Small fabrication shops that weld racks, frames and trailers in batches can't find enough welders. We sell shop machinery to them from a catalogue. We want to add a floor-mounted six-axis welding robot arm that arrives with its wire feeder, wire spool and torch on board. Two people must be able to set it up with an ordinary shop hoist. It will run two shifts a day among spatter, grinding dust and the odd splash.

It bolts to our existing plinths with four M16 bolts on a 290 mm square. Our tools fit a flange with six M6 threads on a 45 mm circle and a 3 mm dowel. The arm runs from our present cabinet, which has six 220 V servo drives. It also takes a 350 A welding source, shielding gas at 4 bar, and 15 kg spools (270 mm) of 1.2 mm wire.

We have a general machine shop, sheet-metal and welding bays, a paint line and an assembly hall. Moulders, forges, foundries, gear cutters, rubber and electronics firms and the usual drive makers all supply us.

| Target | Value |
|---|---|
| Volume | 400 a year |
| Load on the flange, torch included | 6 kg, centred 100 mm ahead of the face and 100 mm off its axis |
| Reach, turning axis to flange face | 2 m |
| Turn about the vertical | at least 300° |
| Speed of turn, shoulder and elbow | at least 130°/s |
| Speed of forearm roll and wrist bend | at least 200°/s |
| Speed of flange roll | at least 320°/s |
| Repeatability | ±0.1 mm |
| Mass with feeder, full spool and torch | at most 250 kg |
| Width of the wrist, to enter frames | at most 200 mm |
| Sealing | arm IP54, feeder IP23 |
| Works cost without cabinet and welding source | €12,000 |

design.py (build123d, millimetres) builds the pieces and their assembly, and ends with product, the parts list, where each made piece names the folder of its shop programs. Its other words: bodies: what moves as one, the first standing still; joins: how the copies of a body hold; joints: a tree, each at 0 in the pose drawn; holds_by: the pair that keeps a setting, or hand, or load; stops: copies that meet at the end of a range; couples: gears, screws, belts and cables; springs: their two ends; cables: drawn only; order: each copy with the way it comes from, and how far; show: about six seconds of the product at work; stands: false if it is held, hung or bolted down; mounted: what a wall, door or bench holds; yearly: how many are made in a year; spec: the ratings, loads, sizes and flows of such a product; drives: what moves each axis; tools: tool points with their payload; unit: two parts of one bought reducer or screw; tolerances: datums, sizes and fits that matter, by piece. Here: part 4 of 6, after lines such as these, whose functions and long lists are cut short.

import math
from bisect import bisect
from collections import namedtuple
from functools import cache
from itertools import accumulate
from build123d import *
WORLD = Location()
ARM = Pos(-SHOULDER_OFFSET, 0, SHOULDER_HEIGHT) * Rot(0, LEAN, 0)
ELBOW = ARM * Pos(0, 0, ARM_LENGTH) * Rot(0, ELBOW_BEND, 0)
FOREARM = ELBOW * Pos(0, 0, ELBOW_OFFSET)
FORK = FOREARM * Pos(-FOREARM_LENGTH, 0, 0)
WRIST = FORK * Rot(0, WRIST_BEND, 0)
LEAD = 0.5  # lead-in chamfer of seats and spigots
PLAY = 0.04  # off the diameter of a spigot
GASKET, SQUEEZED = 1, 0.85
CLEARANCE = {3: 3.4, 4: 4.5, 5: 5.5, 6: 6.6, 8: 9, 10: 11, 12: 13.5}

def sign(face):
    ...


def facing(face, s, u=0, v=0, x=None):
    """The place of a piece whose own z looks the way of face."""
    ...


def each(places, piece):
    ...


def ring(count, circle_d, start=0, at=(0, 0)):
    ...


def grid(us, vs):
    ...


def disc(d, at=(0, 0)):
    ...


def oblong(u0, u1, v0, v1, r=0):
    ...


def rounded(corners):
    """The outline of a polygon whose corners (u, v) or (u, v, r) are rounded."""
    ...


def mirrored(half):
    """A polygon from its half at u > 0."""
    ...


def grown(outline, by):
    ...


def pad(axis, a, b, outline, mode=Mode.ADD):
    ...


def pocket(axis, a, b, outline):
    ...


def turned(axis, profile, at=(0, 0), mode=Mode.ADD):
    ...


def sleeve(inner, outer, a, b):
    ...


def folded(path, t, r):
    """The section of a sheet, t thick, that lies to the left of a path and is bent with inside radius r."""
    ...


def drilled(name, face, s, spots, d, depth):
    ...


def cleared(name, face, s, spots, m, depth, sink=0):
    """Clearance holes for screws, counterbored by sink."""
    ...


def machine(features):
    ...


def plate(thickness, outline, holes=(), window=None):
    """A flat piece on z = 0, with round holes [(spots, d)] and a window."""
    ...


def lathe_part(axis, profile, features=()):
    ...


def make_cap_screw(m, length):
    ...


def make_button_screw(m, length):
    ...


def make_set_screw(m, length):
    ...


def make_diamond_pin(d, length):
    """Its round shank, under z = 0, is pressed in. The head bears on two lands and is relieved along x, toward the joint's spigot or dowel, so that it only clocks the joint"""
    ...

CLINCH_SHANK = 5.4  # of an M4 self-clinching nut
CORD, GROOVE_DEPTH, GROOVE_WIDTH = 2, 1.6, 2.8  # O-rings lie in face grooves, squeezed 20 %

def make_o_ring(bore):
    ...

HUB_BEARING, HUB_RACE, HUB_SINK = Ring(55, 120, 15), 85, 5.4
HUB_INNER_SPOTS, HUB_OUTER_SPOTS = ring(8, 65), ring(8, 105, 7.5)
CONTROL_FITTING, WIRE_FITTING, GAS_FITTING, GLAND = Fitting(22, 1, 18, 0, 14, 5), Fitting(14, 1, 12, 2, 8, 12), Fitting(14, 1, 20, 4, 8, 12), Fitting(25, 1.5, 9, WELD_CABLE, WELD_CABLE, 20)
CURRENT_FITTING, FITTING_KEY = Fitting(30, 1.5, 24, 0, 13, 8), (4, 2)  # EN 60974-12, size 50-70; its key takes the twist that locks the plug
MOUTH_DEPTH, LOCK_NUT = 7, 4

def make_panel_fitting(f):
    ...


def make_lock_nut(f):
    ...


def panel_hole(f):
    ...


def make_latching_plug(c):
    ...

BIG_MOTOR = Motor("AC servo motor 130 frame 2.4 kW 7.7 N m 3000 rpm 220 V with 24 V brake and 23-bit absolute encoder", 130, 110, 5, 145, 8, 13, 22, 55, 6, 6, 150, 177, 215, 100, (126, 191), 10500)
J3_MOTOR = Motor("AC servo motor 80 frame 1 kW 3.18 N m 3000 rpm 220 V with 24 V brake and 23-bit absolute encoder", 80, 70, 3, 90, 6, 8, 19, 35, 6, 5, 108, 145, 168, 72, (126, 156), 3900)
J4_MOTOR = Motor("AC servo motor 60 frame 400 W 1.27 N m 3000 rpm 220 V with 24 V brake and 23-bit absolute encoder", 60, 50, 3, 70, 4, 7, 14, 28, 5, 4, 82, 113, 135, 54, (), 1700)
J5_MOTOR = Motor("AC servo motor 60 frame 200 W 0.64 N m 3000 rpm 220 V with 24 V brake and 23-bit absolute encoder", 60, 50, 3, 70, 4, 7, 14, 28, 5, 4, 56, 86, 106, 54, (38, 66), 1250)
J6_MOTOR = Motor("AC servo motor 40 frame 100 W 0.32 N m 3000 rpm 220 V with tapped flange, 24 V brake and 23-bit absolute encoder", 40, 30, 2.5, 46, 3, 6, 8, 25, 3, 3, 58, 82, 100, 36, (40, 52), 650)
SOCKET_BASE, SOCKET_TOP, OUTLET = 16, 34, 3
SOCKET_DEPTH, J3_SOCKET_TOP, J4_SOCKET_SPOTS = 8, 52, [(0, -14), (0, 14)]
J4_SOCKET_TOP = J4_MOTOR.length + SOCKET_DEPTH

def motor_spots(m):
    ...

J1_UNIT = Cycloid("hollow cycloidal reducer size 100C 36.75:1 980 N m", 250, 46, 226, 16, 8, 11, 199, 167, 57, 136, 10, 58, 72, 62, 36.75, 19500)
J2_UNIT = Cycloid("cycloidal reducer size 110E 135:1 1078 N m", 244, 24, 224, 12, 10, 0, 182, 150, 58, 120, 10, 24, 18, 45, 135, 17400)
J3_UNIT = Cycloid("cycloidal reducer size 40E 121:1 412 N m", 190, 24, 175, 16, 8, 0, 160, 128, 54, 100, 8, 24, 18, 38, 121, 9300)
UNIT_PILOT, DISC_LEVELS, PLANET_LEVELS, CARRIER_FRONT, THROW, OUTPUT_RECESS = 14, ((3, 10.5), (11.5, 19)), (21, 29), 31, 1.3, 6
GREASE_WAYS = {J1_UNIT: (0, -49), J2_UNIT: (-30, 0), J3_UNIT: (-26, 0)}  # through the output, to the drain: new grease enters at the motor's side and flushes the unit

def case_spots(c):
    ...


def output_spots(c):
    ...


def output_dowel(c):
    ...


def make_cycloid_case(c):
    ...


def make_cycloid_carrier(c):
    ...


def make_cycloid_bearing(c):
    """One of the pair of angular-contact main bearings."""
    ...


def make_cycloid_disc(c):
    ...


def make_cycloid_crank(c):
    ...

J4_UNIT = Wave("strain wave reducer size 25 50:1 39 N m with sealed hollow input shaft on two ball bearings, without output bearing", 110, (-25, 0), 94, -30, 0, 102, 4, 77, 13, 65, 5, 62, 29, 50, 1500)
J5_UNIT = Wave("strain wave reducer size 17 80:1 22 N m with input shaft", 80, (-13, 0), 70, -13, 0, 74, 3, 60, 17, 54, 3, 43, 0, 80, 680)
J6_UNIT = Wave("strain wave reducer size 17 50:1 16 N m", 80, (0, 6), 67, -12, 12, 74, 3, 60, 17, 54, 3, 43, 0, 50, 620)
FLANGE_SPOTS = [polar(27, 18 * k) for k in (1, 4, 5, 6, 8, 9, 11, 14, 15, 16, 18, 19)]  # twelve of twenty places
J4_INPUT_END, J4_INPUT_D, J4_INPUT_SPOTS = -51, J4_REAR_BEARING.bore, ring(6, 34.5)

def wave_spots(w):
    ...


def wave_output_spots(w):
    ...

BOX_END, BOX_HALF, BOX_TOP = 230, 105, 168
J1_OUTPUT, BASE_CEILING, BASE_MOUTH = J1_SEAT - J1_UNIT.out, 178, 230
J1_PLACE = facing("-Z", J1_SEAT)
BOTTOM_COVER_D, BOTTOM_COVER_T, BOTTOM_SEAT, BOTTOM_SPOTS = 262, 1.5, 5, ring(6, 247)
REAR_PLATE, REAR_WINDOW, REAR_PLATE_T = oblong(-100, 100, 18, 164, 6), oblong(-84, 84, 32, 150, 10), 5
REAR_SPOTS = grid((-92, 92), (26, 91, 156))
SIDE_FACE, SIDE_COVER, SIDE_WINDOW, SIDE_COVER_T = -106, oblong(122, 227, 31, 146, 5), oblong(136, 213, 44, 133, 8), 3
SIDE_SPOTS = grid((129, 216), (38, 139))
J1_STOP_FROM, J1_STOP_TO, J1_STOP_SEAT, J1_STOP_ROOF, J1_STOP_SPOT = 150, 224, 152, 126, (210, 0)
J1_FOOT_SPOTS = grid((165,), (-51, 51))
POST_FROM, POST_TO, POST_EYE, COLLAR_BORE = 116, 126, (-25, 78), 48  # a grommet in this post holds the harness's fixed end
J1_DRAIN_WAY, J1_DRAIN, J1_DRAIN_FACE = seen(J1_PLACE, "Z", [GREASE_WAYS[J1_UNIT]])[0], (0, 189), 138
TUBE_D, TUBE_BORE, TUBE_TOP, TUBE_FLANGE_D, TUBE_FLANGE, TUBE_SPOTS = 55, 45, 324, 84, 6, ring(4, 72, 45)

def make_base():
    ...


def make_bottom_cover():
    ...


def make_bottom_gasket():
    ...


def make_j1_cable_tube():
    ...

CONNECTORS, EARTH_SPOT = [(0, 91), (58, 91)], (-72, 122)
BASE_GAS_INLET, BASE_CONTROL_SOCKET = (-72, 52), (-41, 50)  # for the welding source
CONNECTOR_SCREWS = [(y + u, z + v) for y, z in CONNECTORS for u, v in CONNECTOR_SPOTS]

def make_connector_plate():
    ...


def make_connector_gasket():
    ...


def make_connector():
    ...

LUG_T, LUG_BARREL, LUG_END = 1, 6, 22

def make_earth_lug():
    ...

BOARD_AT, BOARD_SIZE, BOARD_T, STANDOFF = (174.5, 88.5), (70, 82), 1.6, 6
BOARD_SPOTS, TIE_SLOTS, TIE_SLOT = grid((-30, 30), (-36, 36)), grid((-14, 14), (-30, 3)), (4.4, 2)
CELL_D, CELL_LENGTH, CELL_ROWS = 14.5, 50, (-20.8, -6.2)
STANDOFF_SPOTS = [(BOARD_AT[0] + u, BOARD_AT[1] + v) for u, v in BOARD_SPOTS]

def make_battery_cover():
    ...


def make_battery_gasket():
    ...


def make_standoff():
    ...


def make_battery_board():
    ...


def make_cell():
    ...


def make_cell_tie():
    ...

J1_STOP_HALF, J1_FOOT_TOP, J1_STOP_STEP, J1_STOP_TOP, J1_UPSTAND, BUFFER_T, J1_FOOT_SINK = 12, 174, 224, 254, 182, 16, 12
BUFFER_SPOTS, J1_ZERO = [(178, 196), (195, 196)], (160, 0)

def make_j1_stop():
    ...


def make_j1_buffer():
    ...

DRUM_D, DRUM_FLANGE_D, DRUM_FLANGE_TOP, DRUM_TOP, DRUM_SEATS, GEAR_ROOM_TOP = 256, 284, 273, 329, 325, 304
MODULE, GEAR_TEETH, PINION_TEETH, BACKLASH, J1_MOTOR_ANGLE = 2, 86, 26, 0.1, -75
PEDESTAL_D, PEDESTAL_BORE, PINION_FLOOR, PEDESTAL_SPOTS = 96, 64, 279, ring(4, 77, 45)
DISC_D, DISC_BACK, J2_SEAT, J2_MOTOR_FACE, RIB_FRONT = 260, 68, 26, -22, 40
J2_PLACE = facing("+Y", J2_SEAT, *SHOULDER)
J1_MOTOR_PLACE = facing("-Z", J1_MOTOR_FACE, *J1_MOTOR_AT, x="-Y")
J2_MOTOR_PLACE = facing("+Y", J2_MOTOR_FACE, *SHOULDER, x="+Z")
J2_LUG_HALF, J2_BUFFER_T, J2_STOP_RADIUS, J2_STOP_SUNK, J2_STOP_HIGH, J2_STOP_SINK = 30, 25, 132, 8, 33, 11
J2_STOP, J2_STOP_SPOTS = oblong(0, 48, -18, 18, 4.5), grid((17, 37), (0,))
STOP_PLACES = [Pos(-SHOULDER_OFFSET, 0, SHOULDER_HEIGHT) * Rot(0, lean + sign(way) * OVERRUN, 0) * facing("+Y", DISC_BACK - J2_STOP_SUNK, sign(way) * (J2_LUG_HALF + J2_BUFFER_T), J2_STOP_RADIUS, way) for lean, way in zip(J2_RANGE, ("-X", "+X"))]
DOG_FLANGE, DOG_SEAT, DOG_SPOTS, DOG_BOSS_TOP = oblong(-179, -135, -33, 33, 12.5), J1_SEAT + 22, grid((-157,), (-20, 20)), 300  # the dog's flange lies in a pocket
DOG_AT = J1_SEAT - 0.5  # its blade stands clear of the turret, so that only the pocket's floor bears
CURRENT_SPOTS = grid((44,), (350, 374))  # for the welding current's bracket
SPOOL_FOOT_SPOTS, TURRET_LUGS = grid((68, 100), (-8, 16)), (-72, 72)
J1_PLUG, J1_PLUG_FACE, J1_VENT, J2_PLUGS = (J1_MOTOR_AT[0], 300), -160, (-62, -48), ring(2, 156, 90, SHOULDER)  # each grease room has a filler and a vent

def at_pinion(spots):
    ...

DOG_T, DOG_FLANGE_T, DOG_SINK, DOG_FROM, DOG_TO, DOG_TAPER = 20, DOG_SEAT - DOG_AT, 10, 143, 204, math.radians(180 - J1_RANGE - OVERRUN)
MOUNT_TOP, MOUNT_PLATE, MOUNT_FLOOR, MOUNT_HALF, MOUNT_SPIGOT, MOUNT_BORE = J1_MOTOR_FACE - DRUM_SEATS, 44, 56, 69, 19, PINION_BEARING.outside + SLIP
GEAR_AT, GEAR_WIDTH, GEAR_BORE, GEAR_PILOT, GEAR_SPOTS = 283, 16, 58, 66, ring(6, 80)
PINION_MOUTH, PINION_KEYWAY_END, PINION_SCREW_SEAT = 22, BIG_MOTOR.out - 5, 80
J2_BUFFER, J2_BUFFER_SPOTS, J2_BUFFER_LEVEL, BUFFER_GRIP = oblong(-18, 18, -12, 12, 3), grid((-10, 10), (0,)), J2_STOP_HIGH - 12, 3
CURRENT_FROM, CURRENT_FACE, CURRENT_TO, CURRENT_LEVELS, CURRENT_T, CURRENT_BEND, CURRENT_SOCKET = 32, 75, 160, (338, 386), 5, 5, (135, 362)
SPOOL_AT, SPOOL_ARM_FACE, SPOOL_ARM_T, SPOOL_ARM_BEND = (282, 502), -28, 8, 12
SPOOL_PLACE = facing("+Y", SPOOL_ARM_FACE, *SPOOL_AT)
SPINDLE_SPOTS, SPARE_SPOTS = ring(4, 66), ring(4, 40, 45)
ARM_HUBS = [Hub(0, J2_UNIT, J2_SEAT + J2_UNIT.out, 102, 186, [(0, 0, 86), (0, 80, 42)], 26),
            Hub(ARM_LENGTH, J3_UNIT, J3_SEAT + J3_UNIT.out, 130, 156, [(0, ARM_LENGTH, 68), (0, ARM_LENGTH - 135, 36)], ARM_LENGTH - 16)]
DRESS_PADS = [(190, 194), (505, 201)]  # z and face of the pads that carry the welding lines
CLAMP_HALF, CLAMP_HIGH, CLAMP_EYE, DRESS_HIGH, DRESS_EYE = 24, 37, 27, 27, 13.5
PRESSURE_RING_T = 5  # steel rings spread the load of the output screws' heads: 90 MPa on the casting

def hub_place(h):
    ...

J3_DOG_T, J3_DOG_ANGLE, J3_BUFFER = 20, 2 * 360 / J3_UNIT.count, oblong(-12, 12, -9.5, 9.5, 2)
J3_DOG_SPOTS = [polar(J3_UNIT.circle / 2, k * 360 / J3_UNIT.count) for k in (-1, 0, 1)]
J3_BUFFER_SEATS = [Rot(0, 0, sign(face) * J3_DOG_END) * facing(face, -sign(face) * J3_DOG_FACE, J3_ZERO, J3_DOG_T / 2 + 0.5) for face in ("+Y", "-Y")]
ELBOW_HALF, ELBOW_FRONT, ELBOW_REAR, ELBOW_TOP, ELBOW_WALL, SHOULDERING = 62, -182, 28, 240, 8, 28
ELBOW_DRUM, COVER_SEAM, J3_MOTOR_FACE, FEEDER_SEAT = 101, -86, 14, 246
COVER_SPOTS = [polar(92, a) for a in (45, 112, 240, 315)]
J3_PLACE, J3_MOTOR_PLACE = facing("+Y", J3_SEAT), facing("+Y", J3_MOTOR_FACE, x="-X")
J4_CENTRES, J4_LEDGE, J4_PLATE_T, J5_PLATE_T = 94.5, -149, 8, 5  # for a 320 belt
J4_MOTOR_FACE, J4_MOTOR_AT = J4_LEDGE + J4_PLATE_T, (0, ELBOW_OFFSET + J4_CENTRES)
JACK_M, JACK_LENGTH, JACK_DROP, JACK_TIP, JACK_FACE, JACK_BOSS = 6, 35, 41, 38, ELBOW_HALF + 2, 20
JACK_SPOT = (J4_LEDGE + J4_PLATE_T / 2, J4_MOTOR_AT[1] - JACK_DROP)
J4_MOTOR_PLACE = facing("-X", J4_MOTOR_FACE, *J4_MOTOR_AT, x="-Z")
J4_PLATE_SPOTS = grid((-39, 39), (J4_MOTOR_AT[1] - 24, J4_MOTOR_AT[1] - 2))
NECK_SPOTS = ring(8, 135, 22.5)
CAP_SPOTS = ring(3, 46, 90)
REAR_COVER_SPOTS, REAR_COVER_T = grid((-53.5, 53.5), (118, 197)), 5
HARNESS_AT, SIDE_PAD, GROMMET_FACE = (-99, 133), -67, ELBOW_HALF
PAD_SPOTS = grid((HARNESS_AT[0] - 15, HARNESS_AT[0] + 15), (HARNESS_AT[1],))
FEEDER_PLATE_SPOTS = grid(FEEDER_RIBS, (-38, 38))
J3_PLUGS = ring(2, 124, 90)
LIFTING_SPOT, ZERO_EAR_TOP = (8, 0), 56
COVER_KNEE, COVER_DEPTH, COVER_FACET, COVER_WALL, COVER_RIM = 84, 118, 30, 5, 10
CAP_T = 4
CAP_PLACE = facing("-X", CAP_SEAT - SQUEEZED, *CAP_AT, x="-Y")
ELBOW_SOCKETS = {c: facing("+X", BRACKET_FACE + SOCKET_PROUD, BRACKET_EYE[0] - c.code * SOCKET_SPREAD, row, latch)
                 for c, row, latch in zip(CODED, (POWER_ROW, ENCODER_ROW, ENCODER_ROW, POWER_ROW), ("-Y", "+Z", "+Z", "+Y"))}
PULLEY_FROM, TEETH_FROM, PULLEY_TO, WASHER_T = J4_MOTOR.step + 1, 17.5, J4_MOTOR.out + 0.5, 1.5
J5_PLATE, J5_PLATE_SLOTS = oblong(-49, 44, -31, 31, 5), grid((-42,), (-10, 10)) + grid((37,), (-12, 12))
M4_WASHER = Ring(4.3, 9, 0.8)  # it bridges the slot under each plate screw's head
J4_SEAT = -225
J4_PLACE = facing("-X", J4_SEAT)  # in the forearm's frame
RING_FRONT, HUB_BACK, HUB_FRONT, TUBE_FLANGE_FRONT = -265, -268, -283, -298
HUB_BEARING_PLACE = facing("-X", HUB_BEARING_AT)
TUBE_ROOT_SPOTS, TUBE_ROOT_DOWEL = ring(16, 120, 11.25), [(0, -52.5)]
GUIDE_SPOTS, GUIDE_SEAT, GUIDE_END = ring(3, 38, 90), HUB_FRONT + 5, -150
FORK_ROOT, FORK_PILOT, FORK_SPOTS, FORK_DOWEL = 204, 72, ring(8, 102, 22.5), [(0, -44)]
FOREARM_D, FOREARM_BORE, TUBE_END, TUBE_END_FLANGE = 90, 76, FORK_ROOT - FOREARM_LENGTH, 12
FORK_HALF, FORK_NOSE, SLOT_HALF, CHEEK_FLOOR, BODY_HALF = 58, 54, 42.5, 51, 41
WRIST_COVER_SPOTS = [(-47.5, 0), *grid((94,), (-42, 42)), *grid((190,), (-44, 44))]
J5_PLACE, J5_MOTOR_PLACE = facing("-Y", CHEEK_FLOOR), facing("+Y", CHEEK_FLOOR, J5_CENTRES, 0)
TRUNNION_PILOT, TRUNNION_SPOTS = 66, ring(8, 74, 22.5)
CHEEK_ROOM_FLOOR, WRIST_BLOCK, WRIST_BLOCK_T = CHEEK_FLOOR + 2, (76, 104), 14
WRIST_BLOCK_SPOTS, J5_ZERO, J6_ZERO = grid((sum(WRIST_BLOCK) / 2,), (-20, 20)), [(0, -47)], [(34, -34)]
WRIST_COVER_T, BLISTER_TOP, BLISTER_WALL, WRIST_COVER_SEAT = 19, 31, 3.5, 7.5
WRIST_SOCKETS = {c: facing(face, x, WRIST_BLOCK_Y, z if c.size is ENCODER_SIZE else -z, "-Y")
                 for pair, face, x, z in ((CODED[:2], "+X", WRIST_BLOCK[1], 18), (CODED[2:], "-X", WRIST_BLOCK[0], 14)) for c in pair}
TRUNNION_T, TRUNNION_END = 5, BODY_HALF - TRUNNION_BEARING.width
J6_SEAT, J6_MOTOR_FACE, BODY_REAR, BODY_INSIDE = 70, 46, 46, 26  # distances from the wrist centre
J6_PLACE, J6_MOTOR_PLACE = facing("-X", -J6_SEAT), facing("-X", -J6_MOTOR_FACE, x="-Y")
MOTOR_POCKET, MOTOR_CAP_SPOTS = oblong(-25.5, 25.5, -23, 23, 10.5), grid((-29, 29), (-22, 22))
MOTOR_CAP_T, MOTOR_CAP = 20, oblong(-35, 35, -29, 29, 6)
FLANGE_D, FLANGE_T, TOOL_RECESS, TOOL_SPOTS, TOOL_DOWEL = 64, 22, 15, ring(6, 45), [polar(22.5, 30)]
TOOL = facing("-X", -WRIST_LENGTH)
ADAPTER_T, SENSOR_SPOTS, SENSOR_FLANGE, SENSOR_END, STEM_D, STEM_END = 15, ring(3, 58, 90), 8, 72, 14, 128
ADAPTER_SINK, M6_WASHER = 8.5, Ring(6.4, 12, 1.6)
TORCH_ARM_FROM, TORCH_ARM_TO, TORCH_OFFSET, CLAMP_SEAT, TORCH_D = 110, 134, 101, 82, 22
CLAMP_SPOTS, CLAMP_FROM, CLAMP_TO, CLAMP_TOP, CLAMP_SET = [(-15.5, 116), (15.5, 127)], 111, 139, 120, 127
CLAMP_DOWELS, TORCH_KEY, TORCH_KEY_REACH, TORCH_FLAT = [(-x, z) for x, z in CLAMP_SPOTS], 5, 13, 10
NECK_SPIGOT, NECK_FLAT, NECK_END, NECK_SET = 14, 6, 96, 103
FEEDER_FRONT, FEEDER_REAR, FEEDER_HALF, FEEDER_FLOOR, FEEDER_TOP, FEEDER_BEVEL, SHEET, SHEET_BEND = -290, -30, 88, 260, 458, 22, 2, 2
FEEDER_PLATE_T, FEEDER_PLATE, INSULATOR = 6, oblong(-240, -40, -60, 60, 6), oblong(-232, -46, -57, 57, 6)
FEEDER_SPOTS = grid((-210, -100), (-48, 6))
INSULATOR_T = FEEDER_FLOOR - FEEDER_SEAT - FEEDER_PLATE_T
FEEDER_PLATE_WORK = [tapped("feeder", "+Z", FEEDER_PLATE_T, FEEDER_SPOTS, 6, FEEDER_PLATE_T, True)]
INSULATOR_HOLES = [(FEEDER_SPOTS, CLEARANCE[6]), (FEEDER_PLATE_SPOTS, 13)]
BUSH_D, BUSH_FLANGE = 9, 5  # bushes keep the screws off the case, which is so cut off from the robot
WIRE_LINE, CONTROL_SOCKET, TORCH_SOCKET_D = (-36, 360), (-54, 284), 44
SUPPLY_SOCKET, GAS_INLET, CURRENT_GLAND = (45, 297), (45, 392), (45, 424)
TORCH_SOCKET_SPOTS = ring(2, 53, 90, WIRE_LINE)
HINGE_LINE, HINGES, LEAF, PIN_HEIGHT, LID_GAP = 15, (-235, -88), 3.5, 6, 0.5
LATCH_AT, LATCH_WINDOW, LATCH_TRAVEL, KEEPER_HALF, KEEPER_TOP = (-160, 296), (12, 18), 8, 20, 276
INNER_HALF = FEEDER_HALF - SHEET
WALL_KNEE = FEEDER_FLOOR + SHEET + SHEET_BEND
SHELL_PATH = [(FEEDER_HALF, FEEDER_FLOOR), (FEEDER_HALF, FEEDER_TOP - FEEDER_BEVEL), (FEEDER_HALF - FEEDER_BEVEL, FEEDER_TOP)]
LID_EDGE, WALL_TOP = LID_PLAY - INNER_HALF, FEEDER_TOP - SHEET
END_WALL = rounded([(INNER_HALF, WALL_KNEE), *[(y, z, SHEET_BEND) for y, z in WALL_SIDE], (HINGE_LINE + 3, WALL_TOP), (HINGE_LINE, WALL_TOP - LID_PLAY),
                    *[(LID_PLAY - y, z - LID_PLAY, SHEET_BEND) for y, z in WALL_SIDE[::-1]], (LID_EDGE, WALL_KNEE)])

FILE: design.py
FRONT_HOLES = [([WIRE_LINE], TORCH_SOCKET_D + 0.5), ([CONTROL_SOCKET], panel_hole(CONTROL_FITTING)), (TORCH_SOCKET_SPOTS, CLEARANCE[3])]
REAR_HOLES = [([spot], panel_hole(f)) for spot, f in ((WIRE_LINE, WIRE_FITTING), (GAS_INLET, GAS_FITTING), (SUPPLY_SOCKET, CONTROL_FITTING), (CURRENT_GLAND, GLAND))]
KEEPER_FACE, KEEPER_RELIEF, RELIEF_END = -INNER_HALF + 0.5, 3, -INNER_HALF + 7.5


def make_feeder_plate():
    with BuildPart() as part:
        add(plate(FEEDER_PLATE_T, FEEDER_PLATE, [(FEEDER_PLATE_SPOTS, CLEARANCE[6])]))
        machine(FEEDER_PLATE_WORK)
    return part.part


def make_feeder_insulator():
    return plate(INSULATOR_T, INSULATOR, INSULATOR_HOLES)


def make_feeder_frame():
    with BuildPart() as part:
        pad("Y", LID_EDGE, INNER_HALF, folded([(FEEDER_FRONT, WALL_KNEE + 1), (FEEDER_FRONT, FEEDER_FLOOR), (FEEDER_REAR, FEEDER_FLOOR), (FEEDER_REAR, WALL_KNEE + 1)], SHEET, SHEET_BEND))
        pad("X", FEEDER_FRONT, FEEDER_FRONT + SHEET, END_WALL)
        pad("X", FEEDER_REAR - SHEET, FEEDER_REAR, END_WALL)
        pocket("Z", FEEDER_FLOOR, WALL_KNEE, oblong(LATCH_AT[0] - KEEPER_HALF - KEEPER_RELIEF, LATCH_AT[0] + KEEPER_HALF + KEEPER_RELIEF, -FEEDER_HALF, RELIEF_END))
        pad("X", LATCH_AT[0] - KEEPER_HALF, LATCH_AT[0] + KEEPER_HALF, folded([(KEEPER_FACE, KEEPER_TOP), (KEEPER_FACE, FEEDER_FLOOR), (RELIEF_END + 1, FEEDER_FLOOR)], SHEET, SHEET_BEND))
        machine([*[drilled("socket", "-X", FEEDER_FRONT, spots, d, SHEET) for spots, d in FRONT_HOLES], *[drilled("inlet", "+X", FEEDER_REAR, spots, d, SHEET) for spots, d in REAR_HOLES],
                 drilled("floor", "+Z", FEEDER_FLOOR + SHEET, FEEDER_SPOTS, BUSH_D + 0.5, SHEET)])
    return part.part


BACK_PATH = [*SHELL_PATH, (HINGE_LINE + LID_GAP, FEEDER_TOP)]
LID_PATH = [(HINGE_LINE - LID_GAP, FEEDER_TOP), *[(-y, z) for y, z in SHELL_PATH[::-1]]]
LEAF_SPOTS = {way: grid((-20, 20), (way * 18,)) for way in (-1, 1)}
BACK_WORK, LID_WORK = ([drilled("clinch nuts", "+Z", FEEDER_TOP, [(x + u, HINGE_LINE + v) for x in HINGES for u, v in LEAF_SPOTS[way]], CLINCH_SHANK, SHEET)] for way in (1, -1))
LATCH_CUTOUT = oblong(LATCH_AT[0] - LATCH_WINDOW[0], LATCH_AT[0] + LATCH_WINDOW[0], LATCH_AT[1] - LATCH_WINDOW[1], LATCH_AT[1] + LATCH_WINDOW[1], 1)


def make_feeder_back():
    with BuildPart() as part:
        pad("X", FEEDER_FRONT, FEEDER_REAR, folded(BACK_PATH, SHEET, SHEET_BEND))
        machine(BACK_WORK)
    return part.part


def make_feeder_lid():
    with BuildPart() as part:
        pad("X", FEEDER_FRONT, FEEDER_REAR, folded(LID_PATH, SHEET, SHEET_BEND))
        pocket("Y", -FEEDER_HALF, -INNER_HALF, LATCH_CUTOUT)
        machine(LID_WORK)
    return part.part


DRIP_STRIP, DRIP_STRIP_T = oblong(FEEDER_FRONT + SHEET + 0.5, FEEDER_REAR - SHEET - 0.5, HINGE_LINE - 8, HINGE_LINE + 8, 1), 2


def make_drip_strip():
    """It is glued under the back's edge, and closes the joint to the lid"""
    return plate(DRIP_STRIP_T, DRIP_STRIP)


def make_hinge_leaf(moving):
    """A butt hinge, 60 long; its pin runs along x."""
    way, knuckles = (-1, [(-9.9, 9.9)]) if moving else (1, [(-30, -10), (10, 30)])
    with BuildPart() as part:
        pad("X", -30, 30, oblong(*sorted((way * (PIN_HEIGHT + 0.3), way * 25)), -PIN_HEIGHT, LEAF - PIN_HEIGHT))
        for a, b in knuckles:
            pad("X", a, b, disc(2 * PIN_HEIGHT - 0.4))
            pad("X", a, b, oblong(*sorted((way * LID_GAP, way * (PIN_HEIGHT + 0.5))), -PIN_HEIGHT, LEAF - PIN_HEIGHT))
        pad("X", -10, 10, disc(4 + 0.1 * moving), Mode.SUBTRACT if moving else Mode.ADD)
        machine([cleared("screws", "+Z", LEAF - PIN_HEIGHT, LEAF_SPOTS[way], 4, LEAF)])
    return part.part


def make_latch_body():
    """A flush slide latch; z = 0 is the lid's outer face, and z looks outward."""
    w, h = LATCH_WINDOW
    with BuildPart() as part:
        pad("Z", -SHEET - 1.5, -SHEET, oblong(-w - 4, w + 4, -h + 2, h - 2, 2))
        pad("Z", -17, 2.5, grown(oblong(-w, w, -h, h, 1), -0.15))
        pad("Y", -8, 8, mirrored([(w + 0.7, 0.1), (w - 0.15, 2.5)]))  # barbs
        pocket("Z", -14.1, 2.5, oblong(-w + 2, w - 2, -h + 2, h - 2))
        pocket("Z", -14.1, -4.9, oblong(-7.1, 7.1, -h, -h + 2))
    return part.part


def make_latch_slide():
    w, h = LATCH_WINDOW
    with BuildPart() as part:
        pad("Z", -14, 1, oblong(-w + 2.1, w - 2.1, -h + 2, h - 2 - LATCH_TRAVEL))
        pad("X", -7, 7, rounded([(-h + 2, -5), (-h - 7, -5), (-h - 1.5, -14), (-h + 2, -14)]))  # the keeper lifts the tongue by its 31 degree bevel
    return part.part

# The wire drive is bought whole. Its motor turns the grooved roll. The 1.2 wire stands 0.3 out of the groove, and the plain roll on the sprung arm presses on it with 200 N,
# which the knob sets. The arm is lifted to thread a new wire
DRIVE_FOOT, ROLL_D, UPRIGHT, ARM_LIFT = 8, 34, (WIRE_LINE[0] + 16, WIRE_LINE[0] + 28), 5
ROLL_SPOTS = grid((-155,), (WIRE_LINE[1] + 0.3 - ROLL_D / 2, WIRE_LINE[1] + 0.3 + ROLL_D / 2))
ARM_PIVOT, STUD_AT, SPRING_FROM, SPRING_LENGTH, STUD_TOP = (-120, 386), (-190, WIRE_LINE[0]), 391, 34, 447
KNOB_AT = SPRING_FROM + SPRING_LENGTH


def make_wire_drive():
    """Insulating foot, upright, guide tubes, the arm's pin and stud, and geared motor."""
    (y, z), (near, far) = WIRE_LINE, UPRIGHT
    with BuildPart() as part:
        pad("Z", FEEDER_FLOOR + SHEET, FEEDER_FLOOR + SHEET + DRIVE_FOOT, oblong(-220, -90, -58, 30, 6))
        pad("Y", near, far, oblong(-200, -110, FEEDER_FLOOR + SHEET + 1, z + 40, 4))
        for a, b in ((-200, -180), (-130, -110)):
            pad("X", a, b, oblong(y - 9, near, z - 10, z + 8))
        turned("X", [(0, FEEDER_FRONT + 36), (8, FEEDER_FRONT + 36), (8, -172), (3, -166), (0, -166)], WIRE_LINE)
        turned("X", [(0, -144), (3, -144), (8, -138), (8, FEEDER_REAR - WIRE_FITTING.length - 2), (0, FEEDER_REAR - WIRE_FITTING.length - 2)], WIRE_LINE)
        pocket("X", FEEDER_FRONT, FEEDER_REAR, disc(2, WIRE_LINE))
        pad("Z", z + 8, STUD_TOP, disc(6, STUD_AT))
        turned("Y", [(0, near), (8, near), (8, y + 7), (12, y + 7), (12, y + 5), (0, y + 5)], ARM_PIVOT)
        turned("Y", [(0, far), (74, far), (74, far + 22), (62, far + 22), (62, 80, 3), (0, 80)], ROLL_SPOTS[0])
        machine([drilled("foot", "+Z", FEEDER_FLOOR + SHEET + DRIVE_FOOT, FEEDER_SPOTS, BUSH_D + 0.2, DRIVE_FOOT), drilled("shaft", "-Y", near, ROLL_SPOTS[:1], 8 + PLAY, far - near)])
    return part.part


def make_pressure_arm():
    y, (x, _) = WIRE_LINE[0], STUD_AT
    with BuildPart() as part:
        pad("Y", y + 7.1, UPRIGHT[0] - 0.1, [(*ROLL_SPOTS[1], 8), (*ARM_PIVOT, 8), (x - 5, SPRING_FROM - 4, 4)])
        pad("Z", SPRING_FROM - 6, SPRING_FROM, oblong(x - 9, x + 9, y - 9, y + 8, 2))
        pocket("Z", SPRING_FROM - 6, SPRING_FROM, oblong(x - 4.5, x + 4.5, y - 3.5, y + 3.5, 3))
        machine([drilled("pins", "+Y", UPRIGHT[0], [ROLL_SPOTS[1], ARM_PIVOT], 8 + PLAY, 9)])
    return part.part


def make_pressure_spring():
    return lathe_part("Z", sleeve(10, 14, 0, SPRING_LENGTH))


def make_pressure_knob():
    return lathe_part("Z", [(6, 0), (16, 0), (16, 6), (22, 6), (22, 20, 2), (6, 20)])


def make_feed_roll():
    near, far = (y - WIRE_LINE[0] for y in UPRIGHT)
    return lathe_part("Z", [(0, -7), (ROLL_D, -7, 1), (ROLL_D, -0.9), (ROLL_D - 3, 0), (ROLL_D, 0.9), (ROLL_D, 7, 1), (12, 7), (12, near - 0.1), (8, near - 0.1), (8, far - 0.1), (0, far - 0.1)])


def make_pressure_roll():
    return lathe_part("Z", [(0, -7), (ROLL_D, -7, 1), (ROLL_D, 7, 1), (8, 7), (8, 15), (0, 15)])


def make_insulating_bush():
    return lathe_part("Z", [(6.2, 0.3 - SHEET - DRIVE_FOOT), (BUSH_D, 0.3 - SHEET - DRIVE_FOOT, LEAD), (BUSH_D, 0), (14, 0), (14, BUSH_FLANGE), (6.2, BUSH_FLANGE)])


VALVE_END, VALVE_COIL, VALVE_STUB = 46, 42, 9


def make_gas_valve():
    """Its threaded inlet goes through the wall, whose outer face is z = 0, and the coupling clamps it there"""
    with BuildPart() as part:
        turned("Z", [(0, 10 - VALVE_END), (0, -VALVE_END), (5, -VALVE_END), (5, 10 - VALVE_END)])
        turned("Z", [(0, -SHEET), (GAS_FITTING.d, -SHEET), (GAS_FITTING.d, VALVE_STUB, LEAD), (0, VALVE_STUB)])
        pad("Z", 10 - VALVE_END, -SHEET, oblong(-11, 11, -11, 11, 2))
        pad("Y", -11, -VALVE_COIL, oblong(-11, 11, -33, -5, 3))
        pocket("Z", -VALVE_END, VALVE_STUB, disc(3))
    return part.part


def make_gas_coupling():
    return lathe_part("Z", [(GAS_FITTING.d, 0), (20, 0), (20, VALVE_STUB + 3, 1), (8, VALVE_STUB + 3), (8, VALVE_STUB + 9, 1), (4, VALVE_STUB + 9), (4, VALVE_STUB + 1), (GAS_FITTING.d, VALVE_STUB + 1)])


def make_torch_socket():
    """Euro central connector; z = 0 is the wall's outer face. Its pins and the thread of the plug's union nut are not drawn"""
    with BuildPart() as part:
        turned("Z", [(2, -34), (TORCH_SOCKET_D, -34, 1), (TORCH_SOCKET_D, 0), (62, 0), (62, 3, 1), (24, 3), (24, -14), (2, -14)])
        machine([cleared("flange", "+Z", 3, ring(2, 53, 90), 3, 3)])
    return part.part


PLUG_END = 78


def make_torch_plug():
    return lathe_part("Z", [(6, -12), (24, -12, 1), (24, 3), (26, 3), (26, 20), (22, 24), (22, PLUG_END - 8), (25, PLUG_END - 8), (25, PLUG_END, 1), (6, PLUG_END)])


# ==== Places of the pieces
PINION_PHASE = -(J1_MOTOR_ANGLE + 90 + 180 / PINION_TEETH)  # a gap of the pinion faces a tooth of the centre gear
J1_ROTOR_PLACE, GEAR_PLACE = J1_MOTOR_PLACE * Rot(0, 0, PINION_PHASE), Pos(0, 0, GEAR_AT) * Rot(0, 0, J1_MOTOR_ANGLE)
CASE_PLACES = {J1_UNIT: J1_PLACE, J2_UNIT: J2_PLACE, J3_UNIT: ELBOW * J3_PLACE}
CARRIER_PLACES = {J1_UNIT: J1_PLACE, J2_UNIT: ARM * hub_place(ARM_HUBS[0]), J3_UNIT: ARM * hub_place(ARM_HUBS[1])}
WAVE_PLACES = {J4_UNIT: FOREARM * J4_PLACE, J5_UNIT: FORK * J5_PLACE, J6_UNIT: WRIST * J6_PLACE}
MOTOR_PLACES = {BIG_MOTOR: [J1_MOTOR_PLACE, J2_MOTOR_PLACE], J3_MOTOR: [ELBOW * J3_MOTOR_PLACE], J4_MOTOR: [ELBOW * J4_MOTOR_PLACE], J5_MOTOR: [FORK * J5_MOTOR_PLACE], J6_MOTOR: [WRIST * J6_MOTOR_PLACE]}
J4_ROTOR_PLACE, J5_ROTOR_PLACE, J5_PULLEY_PLACE = ELBOW * J4_MOTOR_PLACE, FORK * J5_MOTOR_PLACE, FORK * facing("+Y", CHEEK_FLOOR)
SMALL_PULLEY_PLACES = [J4_ROTOR_PLACE, J5_ROTOR_PLACE, J5_PULLEY_PLACE]
TORCH = WRIST * TOOL
REAR_FACE, SIDE_COVER_FACE = BOX_END + SQUEEZED, SIDE_FACE - SQUEEZED
LUG_PLACE = facing("-X", REAR_FACE, *EARTH_SPOT, x="+Y")
BOARD_PLACE = facing("+Y", SIDE_COVER_FACE + STANDOFF, *BOARD_AT)
J2_BUFFER_PLACES = [place * facing("-X", 0, 0, J2_BUFFER_LEVEL) for place in STOP_PLACES]
J3_DOG_PLACES = [CASE_PLACES[J3_UNIT] * Rot(0, 0, angle) * Pos(0, 0, J3_UNIT.flange) for angle in (-J3_DOG_ANGLE, 180 + J3_DOG_ANGLE)]
J3_BUFFER_PLACES = [place * seat for place, seat in zip(J3_DOG_PLACES, J3_BUFFER_SEATS)]
DOG_SCREWS = [place * Pos(*spot, J3_DOG_T) for place in J3_DOG_PLACES for spot in J3_DOG_SPOTS]
HUB_FLOORS = [ARM * facing("+Y", h.floor, 0, h.z) for h in ARM_HUBS]
PLUG_PLACES = [facing("-Y", J1_PLUG_FACE, *J1_PLUG), *[facing("-Y", J2_MOTOR_FACE, *spot) for spot in J2_PLUGS], facing("+Z", DRUM_SEATS, *J1_VENT), *[ELBOW * facing("-Y", J3_MOTOR_FACE, *spot) for spot in J3_PLUGS],
               *[place * Pos(*GREASE_WAYS[h.unit]) for place, h in zip(HUB_FLOORS, ARM_HUBS)], facing("+Y", J1_DRAIN_FACE, *J1_DRAIN)]
J4_PLUG_PLACES = [J4_ROTOR_PLACE * facing("-Z", -J4_SOCKET_TOP, *spot) for spot in J4_SOCKET_SPOTS]
WRIST_COVER_FACE = FORK_HALF + SQUEEZED
HINGE_PLACES = [ELBOW * Pos(x, HINGE_LINE, FEEDER_TOP + PIN_HEIGHT) for x in HINGES]
LATCH_PLACE = ELBOW * facing("-Y", -FEEDER_HALF, *LATCH_AT)
TORCH_SOCKET_PLACE = ELBOW * facing("-X", FEEDER_FRONT, *WIRE_LINE)
POWER_PLUG_AT, SIGNAL_PLUG_AT = BIG_MOTOR.frame / 2 + SOCKET_TOP, 62
GASKET_SHIFT = Pos(0, 0, (SQUEEZED - GASKET) / 2)
PLATE_FACE = REAR_FACE + REAR_PLATE_T
FITTING_PLACES = {CONTROL_FITTING: [ELBOW * facing("-X", FEEDER_FRONT, *CONTROL_SOCKET), ELBOW * facing("+X", FEEDER_REAR, *SUPPLY_SOCKET), facing("+X", PLATE_FACE, *BASE_CONTROL_SOCKET)],
                  WIRE_FITTING: [ELBOW * facing("+X", FEEDER_REAR, *WIRE_LINE)], GLAND: [ELBOW * facing("+X", FEEDER_REAR, *CURRENT_GLAND)],
                  GAS_FITTING: [facing("+X", PLATE_FACE, *BASE_GAS_INLET)], CURRENT_FITTING: [facing("+X", CURRENT_FACE, *CURRENT_SOCKET)]}


def fittings(f):
    return each(FITTING_PLACES[f], make_panel_fitting(f))


def lock_nuts(f, *walls):
    return each([place * Pos(0, 0, -wall - LOCK_NUT) * Rot(0, 0, 30) for place, wall in zip(FITTING_PLACES[f], walls)], make_lock_nut(f))


def bundle(*stations):
    """The frames that carry a bundle of cables, untwisted, through stations (point, way); their z looks back along it."""
    frames, side, before = [], Vector(1, 0, 0), Vector(stations[0][1]).normalized()
    for at, way in stations:
        way = Vector(way).normalized()
        side -= (before + way) * (side.dot(way) / (1 + before.dot(way)))
        frames.append(Plane(at, x_dir=side, z_dir=-way).location)
        before = way
    return frames


# The harness hangs from the turret's grommet through the tube, and lies in a loop in the base before the post's grommet holds it. J1's 165 degrees are spread over 0.8 m, and most of them only open and close the loop
BASE_LOOP = bundle(((0, 0, BASE_CEILING - TUBE_FLANGE), (0, 0, -1)), ((25, 4, 117), (0.8, 0.3, -1)), ((26, 80, 52), (-1, 0.9, -0.4)), ((-72, 78, 52), (-1, -1, 0.1)), ((-92, -30, 66), (0.4, -1, 0.15)),
                   ((-10, -86, 80), (1, 0.2, 0)), ((POST_FROM - 4, *POST_EYE), (1, 0, 0)))
POST_PLACE = BASE_LOOP[-1] * Pos(0, 0, -4)


def on_motors(make, m):
    piece = make(m)
    return [place * piece for place in MOTOR_PLACES[m]]


def main_bearings(c):
    piece = make_cycloid_bearing(c)
    return [CASE_PLACES[c] * Pos(0, 0, z) * piece for z in (-7, CARRIER_FRONT)]


def cycloid_discs(c):
    piece = make_cycloid_disc(c)
    return [CARRIER_PLACES[c] * Pos(way * THROW, 0, a) * piece for (a, _), way in zip(DISC_LEVELS, (1, -1))]


def cycloid_cranks(c):
    piece = make_cycloid_crank(c)
    return [CARRIER_PLACES[c] * Pos(*spot) * piece for spot in ring(3, 2 * c.crank)]


def case_ring(c):
    return CASE_PLACES[c] * Pos(0, 0, GROOVE_DEPTH / 2) * make_o_ring(c.pilot + 1)


def output_ring(c):
    return CARRIER_PLACES[c] * Pos(0, 0, c.out - GROOVE_DEPTH / 2) * make_o_ring(c.out_circle - 24)


def motor_rings(m):
    return each([place * Pos(0, 0, -GROOVE_DEPTH / 2) for place in MOTOR_PLACES[m]], make_o_ring(m.pilot + 2))


def side_sockets(m, k, top):
    return [place * facing("+X", top, 0, -m.leads[k]) for place in MOTOR_PLACES[m]]


def coded_plugs(c):
    return each([ELBOW * ELBOW_SOCKETS[c], FORK * WRIST_SOCKETS[c]], make_latching_plug(c))


def heads(frame, face, s, spots):
    return [frame * facing(face, s, *spot) for spot in spots]


def case_screws(c):
    return heads(CASE_PLACES[c], "+Z", c.flange - c.sink, case_spots(c))


def output_screws(c, grip):
    return heads(CARRIER_PLACES[c], "+Z", c.out + grip, output_spots(c))


def motor_screws(m, k=0):
    return heads(MOTOR_PLACES[m][k], "-Z", -m.flange, motor_spots(m))


def wave_screws(w):
    return heads(WAVE_PLACES[w], "+Z", w.flange[1], wave_spots(w)) if w is J6_UNIT else heads(WAVE_PLACES[w], "-Z", w.flange[0], wave_spots(w))


CAP, BUTTON, SET = "ISO4762", "ISO7380", "ISO4026"
CENTRE = [(0, 0)]
Screws = namedtuple("Screws", "standard m length body places finish", defaults=("blackened steel",))
GREEN = "#5ccb1c paint"
# Screws that turn with a shaft or carry a link are set with medium thread locker; those whose holes open into a grease room, with thread sealant
SCREWS = {
    "J1 output screw": Screws(CAP, 10, 35, "base", output_screws(J1_UNIT, J1_OUTPUT - BASE_CEILING)),
    "Cable tube screw": Screws(CAP, 5, 16, "base", heads(WORLD, "-Z", BASE_CEILING - TUBE_FLANGE, TUBE_SPOTS)),
    "Bottom cover screw": Screws(BUTTON, 4, 8, "base", heads(WORLD, "-Z", BOTTOM_SEAT - SQUEEZED - BOTTOM_COVER_T, BOTTOM_SPOTS)),
    "Connector plate screw": Screws(CAP, 5, 14, "base", heads(WORLD, "+X", PLATE_FACE, REAR_SPOTS)),
    "Connector screw": Screws(CAP, 4, 8, "base", heads(WORLD, "+X", PLATE_FACE + 4, CONNECTOR_SCREWS)),
    "Earth screw": Screws(CAP, 5, 6, "base", [LUG_PLACE * Pos(0, 0, LUG_T)], "zinc steel"),
    "Battery cover screw": Screws(BUTTON, 4, 10, "base", heads(WORLD, "-Y", SIDE_COVER_FACE - SIDE_COVER_T, SIDE_SPOTS), GREEN),
    "Board screw": Screws(BUTTON, 3, 5, "base", heads(BOARD_PLACE, "+Z", BOARD_T, BOARD_SPOTS)),
    "J1 stop screw": Screws(CAP, 10, 90, "base", heads(WORLD, "+Z", J1_STOP_STEP, [J1_STOP_SPOT]), "zinc steel"),
    "Stop foot screw": Screws(CAP, 12, 30, "base", heads(WORLD, "+Z", J1_FOOT_TOP - J1_FOOT_SINK, J1_FOOT_SPOTS)),
    "Buffer screw": Screws(BUTTON, 5, 25, "base", heads(WORLD, "-Y", -J1_STOP_HALF - BUFFER_T, BUFFER_SPOTS) + heads(WORLD, "+Y", J1_STOP_HALF + BUFFER_T, BUFFER_SPOTS)),
    "J1 case screw": Screws(CAP, 8, 50, "turret", case_screws(J1_UNIT)),
    "Dog screw": Screws(CAP, 10, 35, "turret", heads(WORLD, "-Z", DOG_AT + DOG_SINK, DOG_SPOTS), "zinc steel"),
    "Centre gear screw": Screws(CAP, 5, 16, "J1 input", heads(GEAR_PLACE, "+Z", GEAR_WIDTH - 6, GEAR_SPOTS)),
    "Pinion screw": Screws(CAP, 6, 40, "J1 rotor", heads(J1_ROTOR_PLACE, "+Z", PINION_SCREW_SEAT, CENTRE)),
    "Mount screw": Screws(CAP, 6, 65, "turret", heads(WORLD, "+Z", DRUM_SEATS + MOUNT_FLOOR, at_pinion(PEDESTAL_SPOTS))),
    "J1 motor screw": Screws(CAP, 8, 30, "turret", motor_screws(BIG_MOTOR)),
    "J2 case screw": Screws(CAP, 10, 45, "turret", case_screws(J2_UNIT)),
    "J2 motor screw": Screws(CAP, 8, 30, "turret", motor_screws(BIG_MOTOR, 1)),
    "J2 input screw": Screws(CAP, 6, 35, "J2 rotor", heads(J2_PLACE, "+Z", PLANET_LEVELS[1] + 1, CENTRE)),
    "J2 stop screw": Screws(CAP, 10, 40, "turret", [p for place in STOP_PLACES for p in heads(place, "+Z", J2_STOP_HIGH - J2_STOP_SINK, J2_STOP_SPOTS)]),
    "J2 buffer screw": Screws(BUTTON, 4, 8, "turret", [p for place in J2_BUFFER_PLACES for p in heads(place, "+Z", BUFFER_GRIP, J2_BUFFER_SPOTS)]),
    "Current bracket screw": Screws(CAP, 6, 16, "turret", heads(WORLD, "+Y", DISC_BACK + CURRENT_T, CURRENT_SPOTS)),
    "Spool arm screw": Screws(CAP, 8, 20, "turret", heads(WORLD, "+Z", DRUM_SEATS + SPOOL_ARM_T, SPOOL_FOOT_SPOTS)),
    "Spindle screw": Screws(BUTTON, 6, 18, "turret", heads(SPOOL_PLACE, "-Z", -SPOOL_ARM_T, SPINDLE_SPOTS), GREEN),
    "J2 output screw": Screws(CAP, 10, 35, "lower arm", heads(HUB_FLOORS[0], "+Z", PRESSURE_RING_T, output_spots(J2_UNIT))),
    "J3 output screw": Screws(CAP, 8, 35, "lower arm", heads(HUB_FLOORS[1], "+Z", PRESSURE_RING_T, output_spots(J3_UNIT))),
    "Harness clamp screw": Screws(CAP, 5, 45, "lower arm", [p for h in ARM_HUBS for p in heads(ARM, "+Y", h.floor + CLAMP_HIGH, grid((-CLAMP_HALF, CLAMP_HALF), (h.clamp,)))]),
    "Dress clamp screw": Screws(CAP, 5, 35, "lower arm", [p for z, face in DRESS_PADS for p in heads(ARM, "+Y", face + DRESS_HIGH, grid((-CLAMP_HALF, CLAMP_HALF), (z,)))]),
    "J3 case screw": Screws(CAP, 8, 40, "elbow", [place for k, place in enumerate(case_screws(J3_UNIT)) if k not in (9, 10, 11, 13, 14, 15)]),
    "J3 motor screw": Screws(CAP, 6, 20, "elbow", motor_screws(J3_MOTOR)),
    "J3 input screw": Screws(CAP, 5, 50, "J3 rotor", heads(CASE_PLACES[J3_UNIT], "+Z", PLANET_LEVELS[1] + 1, CENTRE)),
    "J3 dog screw": Screws(CAP, 8, 60, "elbow", DOG_SCREWS),
    "J3 buffer screw": Screws(BUTTON, 4, 8, "elbow", [place * Pos(0, 0, BUFFER_GRIP) for place in J3_BUFFER_PLACES]),
    "Lifting plug": Screws(SET, 12, 12, "elbow", heads(ELBOW, "+Z", FEEDER_SEAT, [LIFTING_SPOT]), GREEN),
    "J3 cover screw": Screws(CAP, 5, 20, "elbow", heads(ELBOW, "-Y", COVER_SEAM - SQUEEZED - COVER_RIM, COVER_SPOTS)),
    "Bracket screw": Screws(CAP, 4, 16, "elbow", heads(ELBOW, "-Y", SIDE_PAD + 5, PAD_SPOTS)),
    "J4 ring screw": Screws(CAP, 6, 50, "elbow", heads(FOREARM, "-X", RING_FRONT + 8, NECK_SPOTS)),
    "J4 case screw": Screws(CAP, 4, 35, "elbow", wave_screws(J4_UNIT)),
    "Hub bearing screw": Screws(CAP, 5, 20, "elbow", heads(FOREARM * HUB_BEARING_PLACE, "+Z", HUB_BEARING.width - HUB_SINK, HUB_OUTER_SPOTS)),
    "J4 motor screw": Screws(CAP, 4, 12, "elbow", motor_screws(J4_MOTOR)),
    "J4 plate screw": Screws(CAP, 4, 16, "elbow", heads(ELBOW, "+X", J4_MOTOR_FACE + M4_WASHER.width, J4_PLATE_SPOTS)),
    "Belt jack screw": Screws(SET, JACK_M, JACK_LENGTH, "elbow", heads(ELBOW, "+Y", JACK_TIP + JACK_LENGTH, [JACK_SPOT]), "zinc steel"),
    "J4 rotor screw": Screws(BUTTON, 4, 10, "J4 rotor", heads(J4_ROTOR_PLACE, "+Z", PULLEY_TO + WASHER_T, CENTRE)),
    "J4 pulley screw": Screws(CAP, 3, 25, "J4 input", heads(FOREARM * facing("-X", J4_MOTOR_FACE), "-Z", TEETH_FROM, J4_INPUT_SPOTS)),
    "Pulley cap screw": Screws(BUTTON, 3, 10, "elbow", heads(ELBOW * CAP_PLACE, "+Z", CAP_T, CAP_SPOTS)),
    "Rear cover screw": Screws(CAP, 4, 12, "elbow", heads(ELBOW, "+X", ELBOW_REAR + SQUEEZED + REAR_COVER_T, REAR_COVER_SPOTS), "zinc steel"),
    "Feeder plate screw": Screws(CAP, 6, 16, "elbow", heads(ELBOW, "+Z", FEEDER_SEAT + FEEDER_PLATE_T, FEEDER_PLATE_SPOTS)),
    "Feeder screw": Screws(CAP, 6, 30, "elbow", heads(ELBOW, "+Z", FEEDER_FLOOR + SHEET + DRIVE_FOOT + BUSH_FLANGE, FEEDER_SPOTS)),
    "Hinge screw": Screws(BUTTON, 4, 8, "elbow", heads(ELBOW, "+Z", FEEDER_TOP + LEAF, BACK_WORK[0].spots), GREEN),
    "Lid screw": Screws(BUTTON, 4, 8, "feeder lid", heads(ELBOW, "+Z", FEEDER_TOP + LEAF, LID_WORK[0].spots), GREEN),
    "Torch socket screw": Screws(BUTTON, 3, 8, "elbow", heads(ELBOW, "-X", FEEDER_FRONT - 3, TORCH_SOCKET_SPOTS)),
    "J4 output screw": Screws(CAP, 5, 50, "forearm", heads(WAVE_PLACES[J4_UNIT], "+Z", J4_SEAT - GUIDE_SEAT, wave_output_spots(J4_UNIT))),
    "Cable guide screw": Screws(CAP, 3, 10, "forearm", heads(FOREARM, "-X", GUIDE_SEAT - 4, GUIDE_SPOTS)),
    "Tube root screw": Screws(CAP, 6, 30, "forearm", heads(FOREARM, "-X", TUBE_FLANGE_FRONT, TUBE_ROOT_SPOTS)),
    "Fork screw": Screws(CAP, 5, 20, "forearm", heads(FOREARM, "+X", TUBE_END + TUBE_END_FLANGE, FORK_SPOTS), GREEN),
    "J5 case screw": Screws(CAP, 3, 20, "forearm", wave_screws(J5_UNIT)),
    "J5 motor screw": Screws(CAP, 4, 12, "forearm", motor_screws(J5_MOTOR)),
    "J5 plate screw": Screws(CAP, 4, 12, "forearm", heads(J5_ROTOR_PLACE, "+Z", J5_PLATE_T + M4_WASHER.width, J5_PLATE_SLOTS)),
    "J5 rotor screw": Screws(BUTTON, 4, 10, "J5 rotor", heads(J5_ROTOR_PLACE, "+Z", PULLEY_TO + WASHER_T, CENTRE)),
    "J5 pulley screw": Screws(BUTTON, 4, 10, "J5 input", heads(J5_PULLEY_PLACE, "+Z", PULLEY_TO + WASHER_T, CENTRE)),
    "Trunnion screw": Screws(CAP, 3, 12, "forearm", heads(FORK, "-Y", -CHEEK_FLOOR - TRUNNION_T, TRUNNION_SPOTS)),
    "Wrist block screw": Screws(CAP, 3, 20, "forearm", heads(FORK, "-Y", -CHEEK_ROOM_FLOOR - WRIST_BLOCK_T, WRIST_BLOCK_SPOTS)),
    "Wrist cover screw": Screws(BUTTON, 4, 16, "forearm", [p for face in ("-Y", "+Y") for p in heads(FORK, face, sign(face) * (WRIST_COVER_FACE + WRIST_COVER_SEAT), WRIST_COVER_SPOTS)]),
    "J5 output screw": Screws(CAP, 3, 14, "wrist", heads(WRIST * J5_PLACE, "+Z", CHEEK_FLOOR - BODY_INSIDE, wave_output_spots(J5_UNIT))),
    "J6 motor screw": Screws(CAP, 3, 12, "wrist", heads(WRIST * J6_MOTOR_PLACE, "+Z", 7, motor_spots(J6_MOTOR))),
    "J6 case screw": Screws(CAP, 3, 12, "wrist", wave_screws(J6_UNIT)),
    "Motor cap screw": Screws(CAP, 3, 20, "wrist", heads(WRIST, "+X", BODY_REAR + SQUEEZED + MOTOR_CAP_T - 6, MOTOR_CAP_SPOTS)),
    "J6 rotor screw": Screws(CAP, 3, 10, "J6 rotor", heads(WRIST * J6_MOTOR_PLACE, "+Z", J6_MOTOR.out + 3, CENTRE)),
    "Tool flange screw": Screws(CAP, 3, 16, "flange", heads(TORCH, "+Z", -12, FLANGE_SPOTS)),

    "Adapter screw": Screws(BUTTON, 6, 16, "flange", heads(TORCH, "+Z", ADAPTER_T - ADAPTER_SINK + M6_WASHER.width, TOOL_SPOTS)),
    "Sensor screw": Screws(CAP, 4, 16, "flange", heads(TORCH, "+Z", ADAPTER_T + SENSOR_FLANGE, SENSOR_SPOTS), "zinc steel"),
    "Stem screw": Screws(BUTTON, 6, 16, "flange", heads(TORCH, "+Z", TORCH_ARM_TO, CENTRE), "brass"),
    "Stem side screw": Screws(CAP, 5, 8, "flange", heads(TORCH, "-X", -14, [(0, 120)]), "zinc steel"),
    "Torch clamp screw": Screws(CAP, 4, 45, "flange", heads(TORCH, "-Y", -CLAMP_TOP, CLAMP_SPOTS), "zinc steel"),
    "Torch set screw": Screws(SET, 6, 10, "flange", heads(TORCH, "-X", -TORCH_FLAT - 10, [(-TORCH_OFFSET, CLAMP_SET)]), "brass"),
    "Neck set screw": Screws(SET, 5, 8, "flange", heads(TORCH, "+X", NECK_FLAT + 8, [(-TORCH_OFFSET, NECK_SET)]), "brass"),
}


def screws(name):
    s = SCREWS[name]
    return each(s.places, {CAP: make_cap_screw, BUTTON: make_button_screw, SET: make_set_screw}[s.standard](s.m, s.length))


DIAMOND_PIN_PLACES = [*[CARRIER_PLACES[c] * facing("-Z", c.out, *output_dowel(c)[0]) for c in (J1_UNIT, J2_UNIT, J3_UNIT)], FOREARM * facing("-X", HUB_FRONT, *TUBE_ROOT_DOWEL[0], x="+Z")]
CLAMP_PIN_WAY = math.degrees(math.atan2(*[b - a for a, b in zip(*CLAMP_DOWELS)][::-1]))
SMALL_PIN_PLACES = [FORK * facing("+X", FORK_ROOT, *FORK_DOWEL[0], x="+Z"), TORCH * facing("-Y", -CLAMP_SEAT, *CLAMP_DOWELS[1]) * Rot(0, 0, CLAMP_PIN_WAY)]

if __name__ == "__main__":
    assembly = Compound(children=[
        make_base(),  # Base-1
        Pos(0, 0, BOTTOM_SEAT - SQUEEZED) * GASKET_SHIFT * make_bottom_gasket(),  # Bottom gasket-1
        Pos(0, 0, BOTTOM_SEAT - SQUEEZED - BOTTOM_COVER_T) * make_bottom_cover(),  # Bottom cover-1
        Pos(0, 0, BASE_CEILING + GROOVE_DEPTH / 2) * make_o_ring(TUBE_D),  # Cable tube O-ring-1
        Pos(0, 0, BASE_CEILING - TUBE_FLANGE) * make_j1_cable_tube(),  # J1 cable tube-1
        facing("+X", BOX_END) * GASKET_SHIFT * make_connector_gasket(),  # Connector gasket-1
        facing("+X", REAR_FACE) * make_connector_plate(),  # Connector plate-1
        facing("+X", PLATE_FACE, *CONNECTORS[0]) * make_connector(),  # Power connector-1
        facing("+X", PLATE_FACE, *CONNECTORS[1]) * make_connector(),  # Signal connector-1
        LUG_PLACE * make_earth_lug(),  # Earth lug-1
        *fittings(GAS_FITTING),  # Gas inlet
        *lock_nuts(GAS_FITTING, REAR_PLATE_T),  # Gas inlet nut
        facing("-Y", SIDE_FACE) * GASKET_SHIFT * make_battery_gasket(),  # Battery gasket-1
        facing("-Y", SIDE_COVER_FACE) * make_battery_cover(),  # Battery cover-1
        *each(heads(WORLD, "+Y", SIDE_COVER_FACE, STANDOFF_SPOTS), make_standoff()),  # Standoff
        BOARD_PLACE * make_battery_board(),  # Battery board-1
        *each([BOARD_PLACE * facing("+X", 0, v, BOARD_T + CELL_D / 2) for v in CELL_ROWS], make_cell()),  # Cell
        *each([BOARD_PLACE * Pos(u, 0, 0) for u, _ in TIE_SLOTS[::2]], make_cell_tie()),  # Cell tie
        make_j1_stop(),  # J1 stop-1
        *each([facing("-Y", -J1_STOP_HALF), facing("-Y", J1_STOP_HALF + BUFFER_T)], make_j1_buffer()),  # J1 buffer
        *each(DIAMOND_PIN_PLACES, make_diamond_pin(6, 16)),  # Diamond pin
        CASE_PLACES[J1_UNIT] * make_cycloid_case(J1_UNIT),  # J1 reducer case-1
        CARRIER_PLACES[J1_UNIT] * make_cycloid_carrier(J1_UNIT),  # J1 reducer carrier-1
        *main_bearings(J1_UNIT),  # J1 main bearing
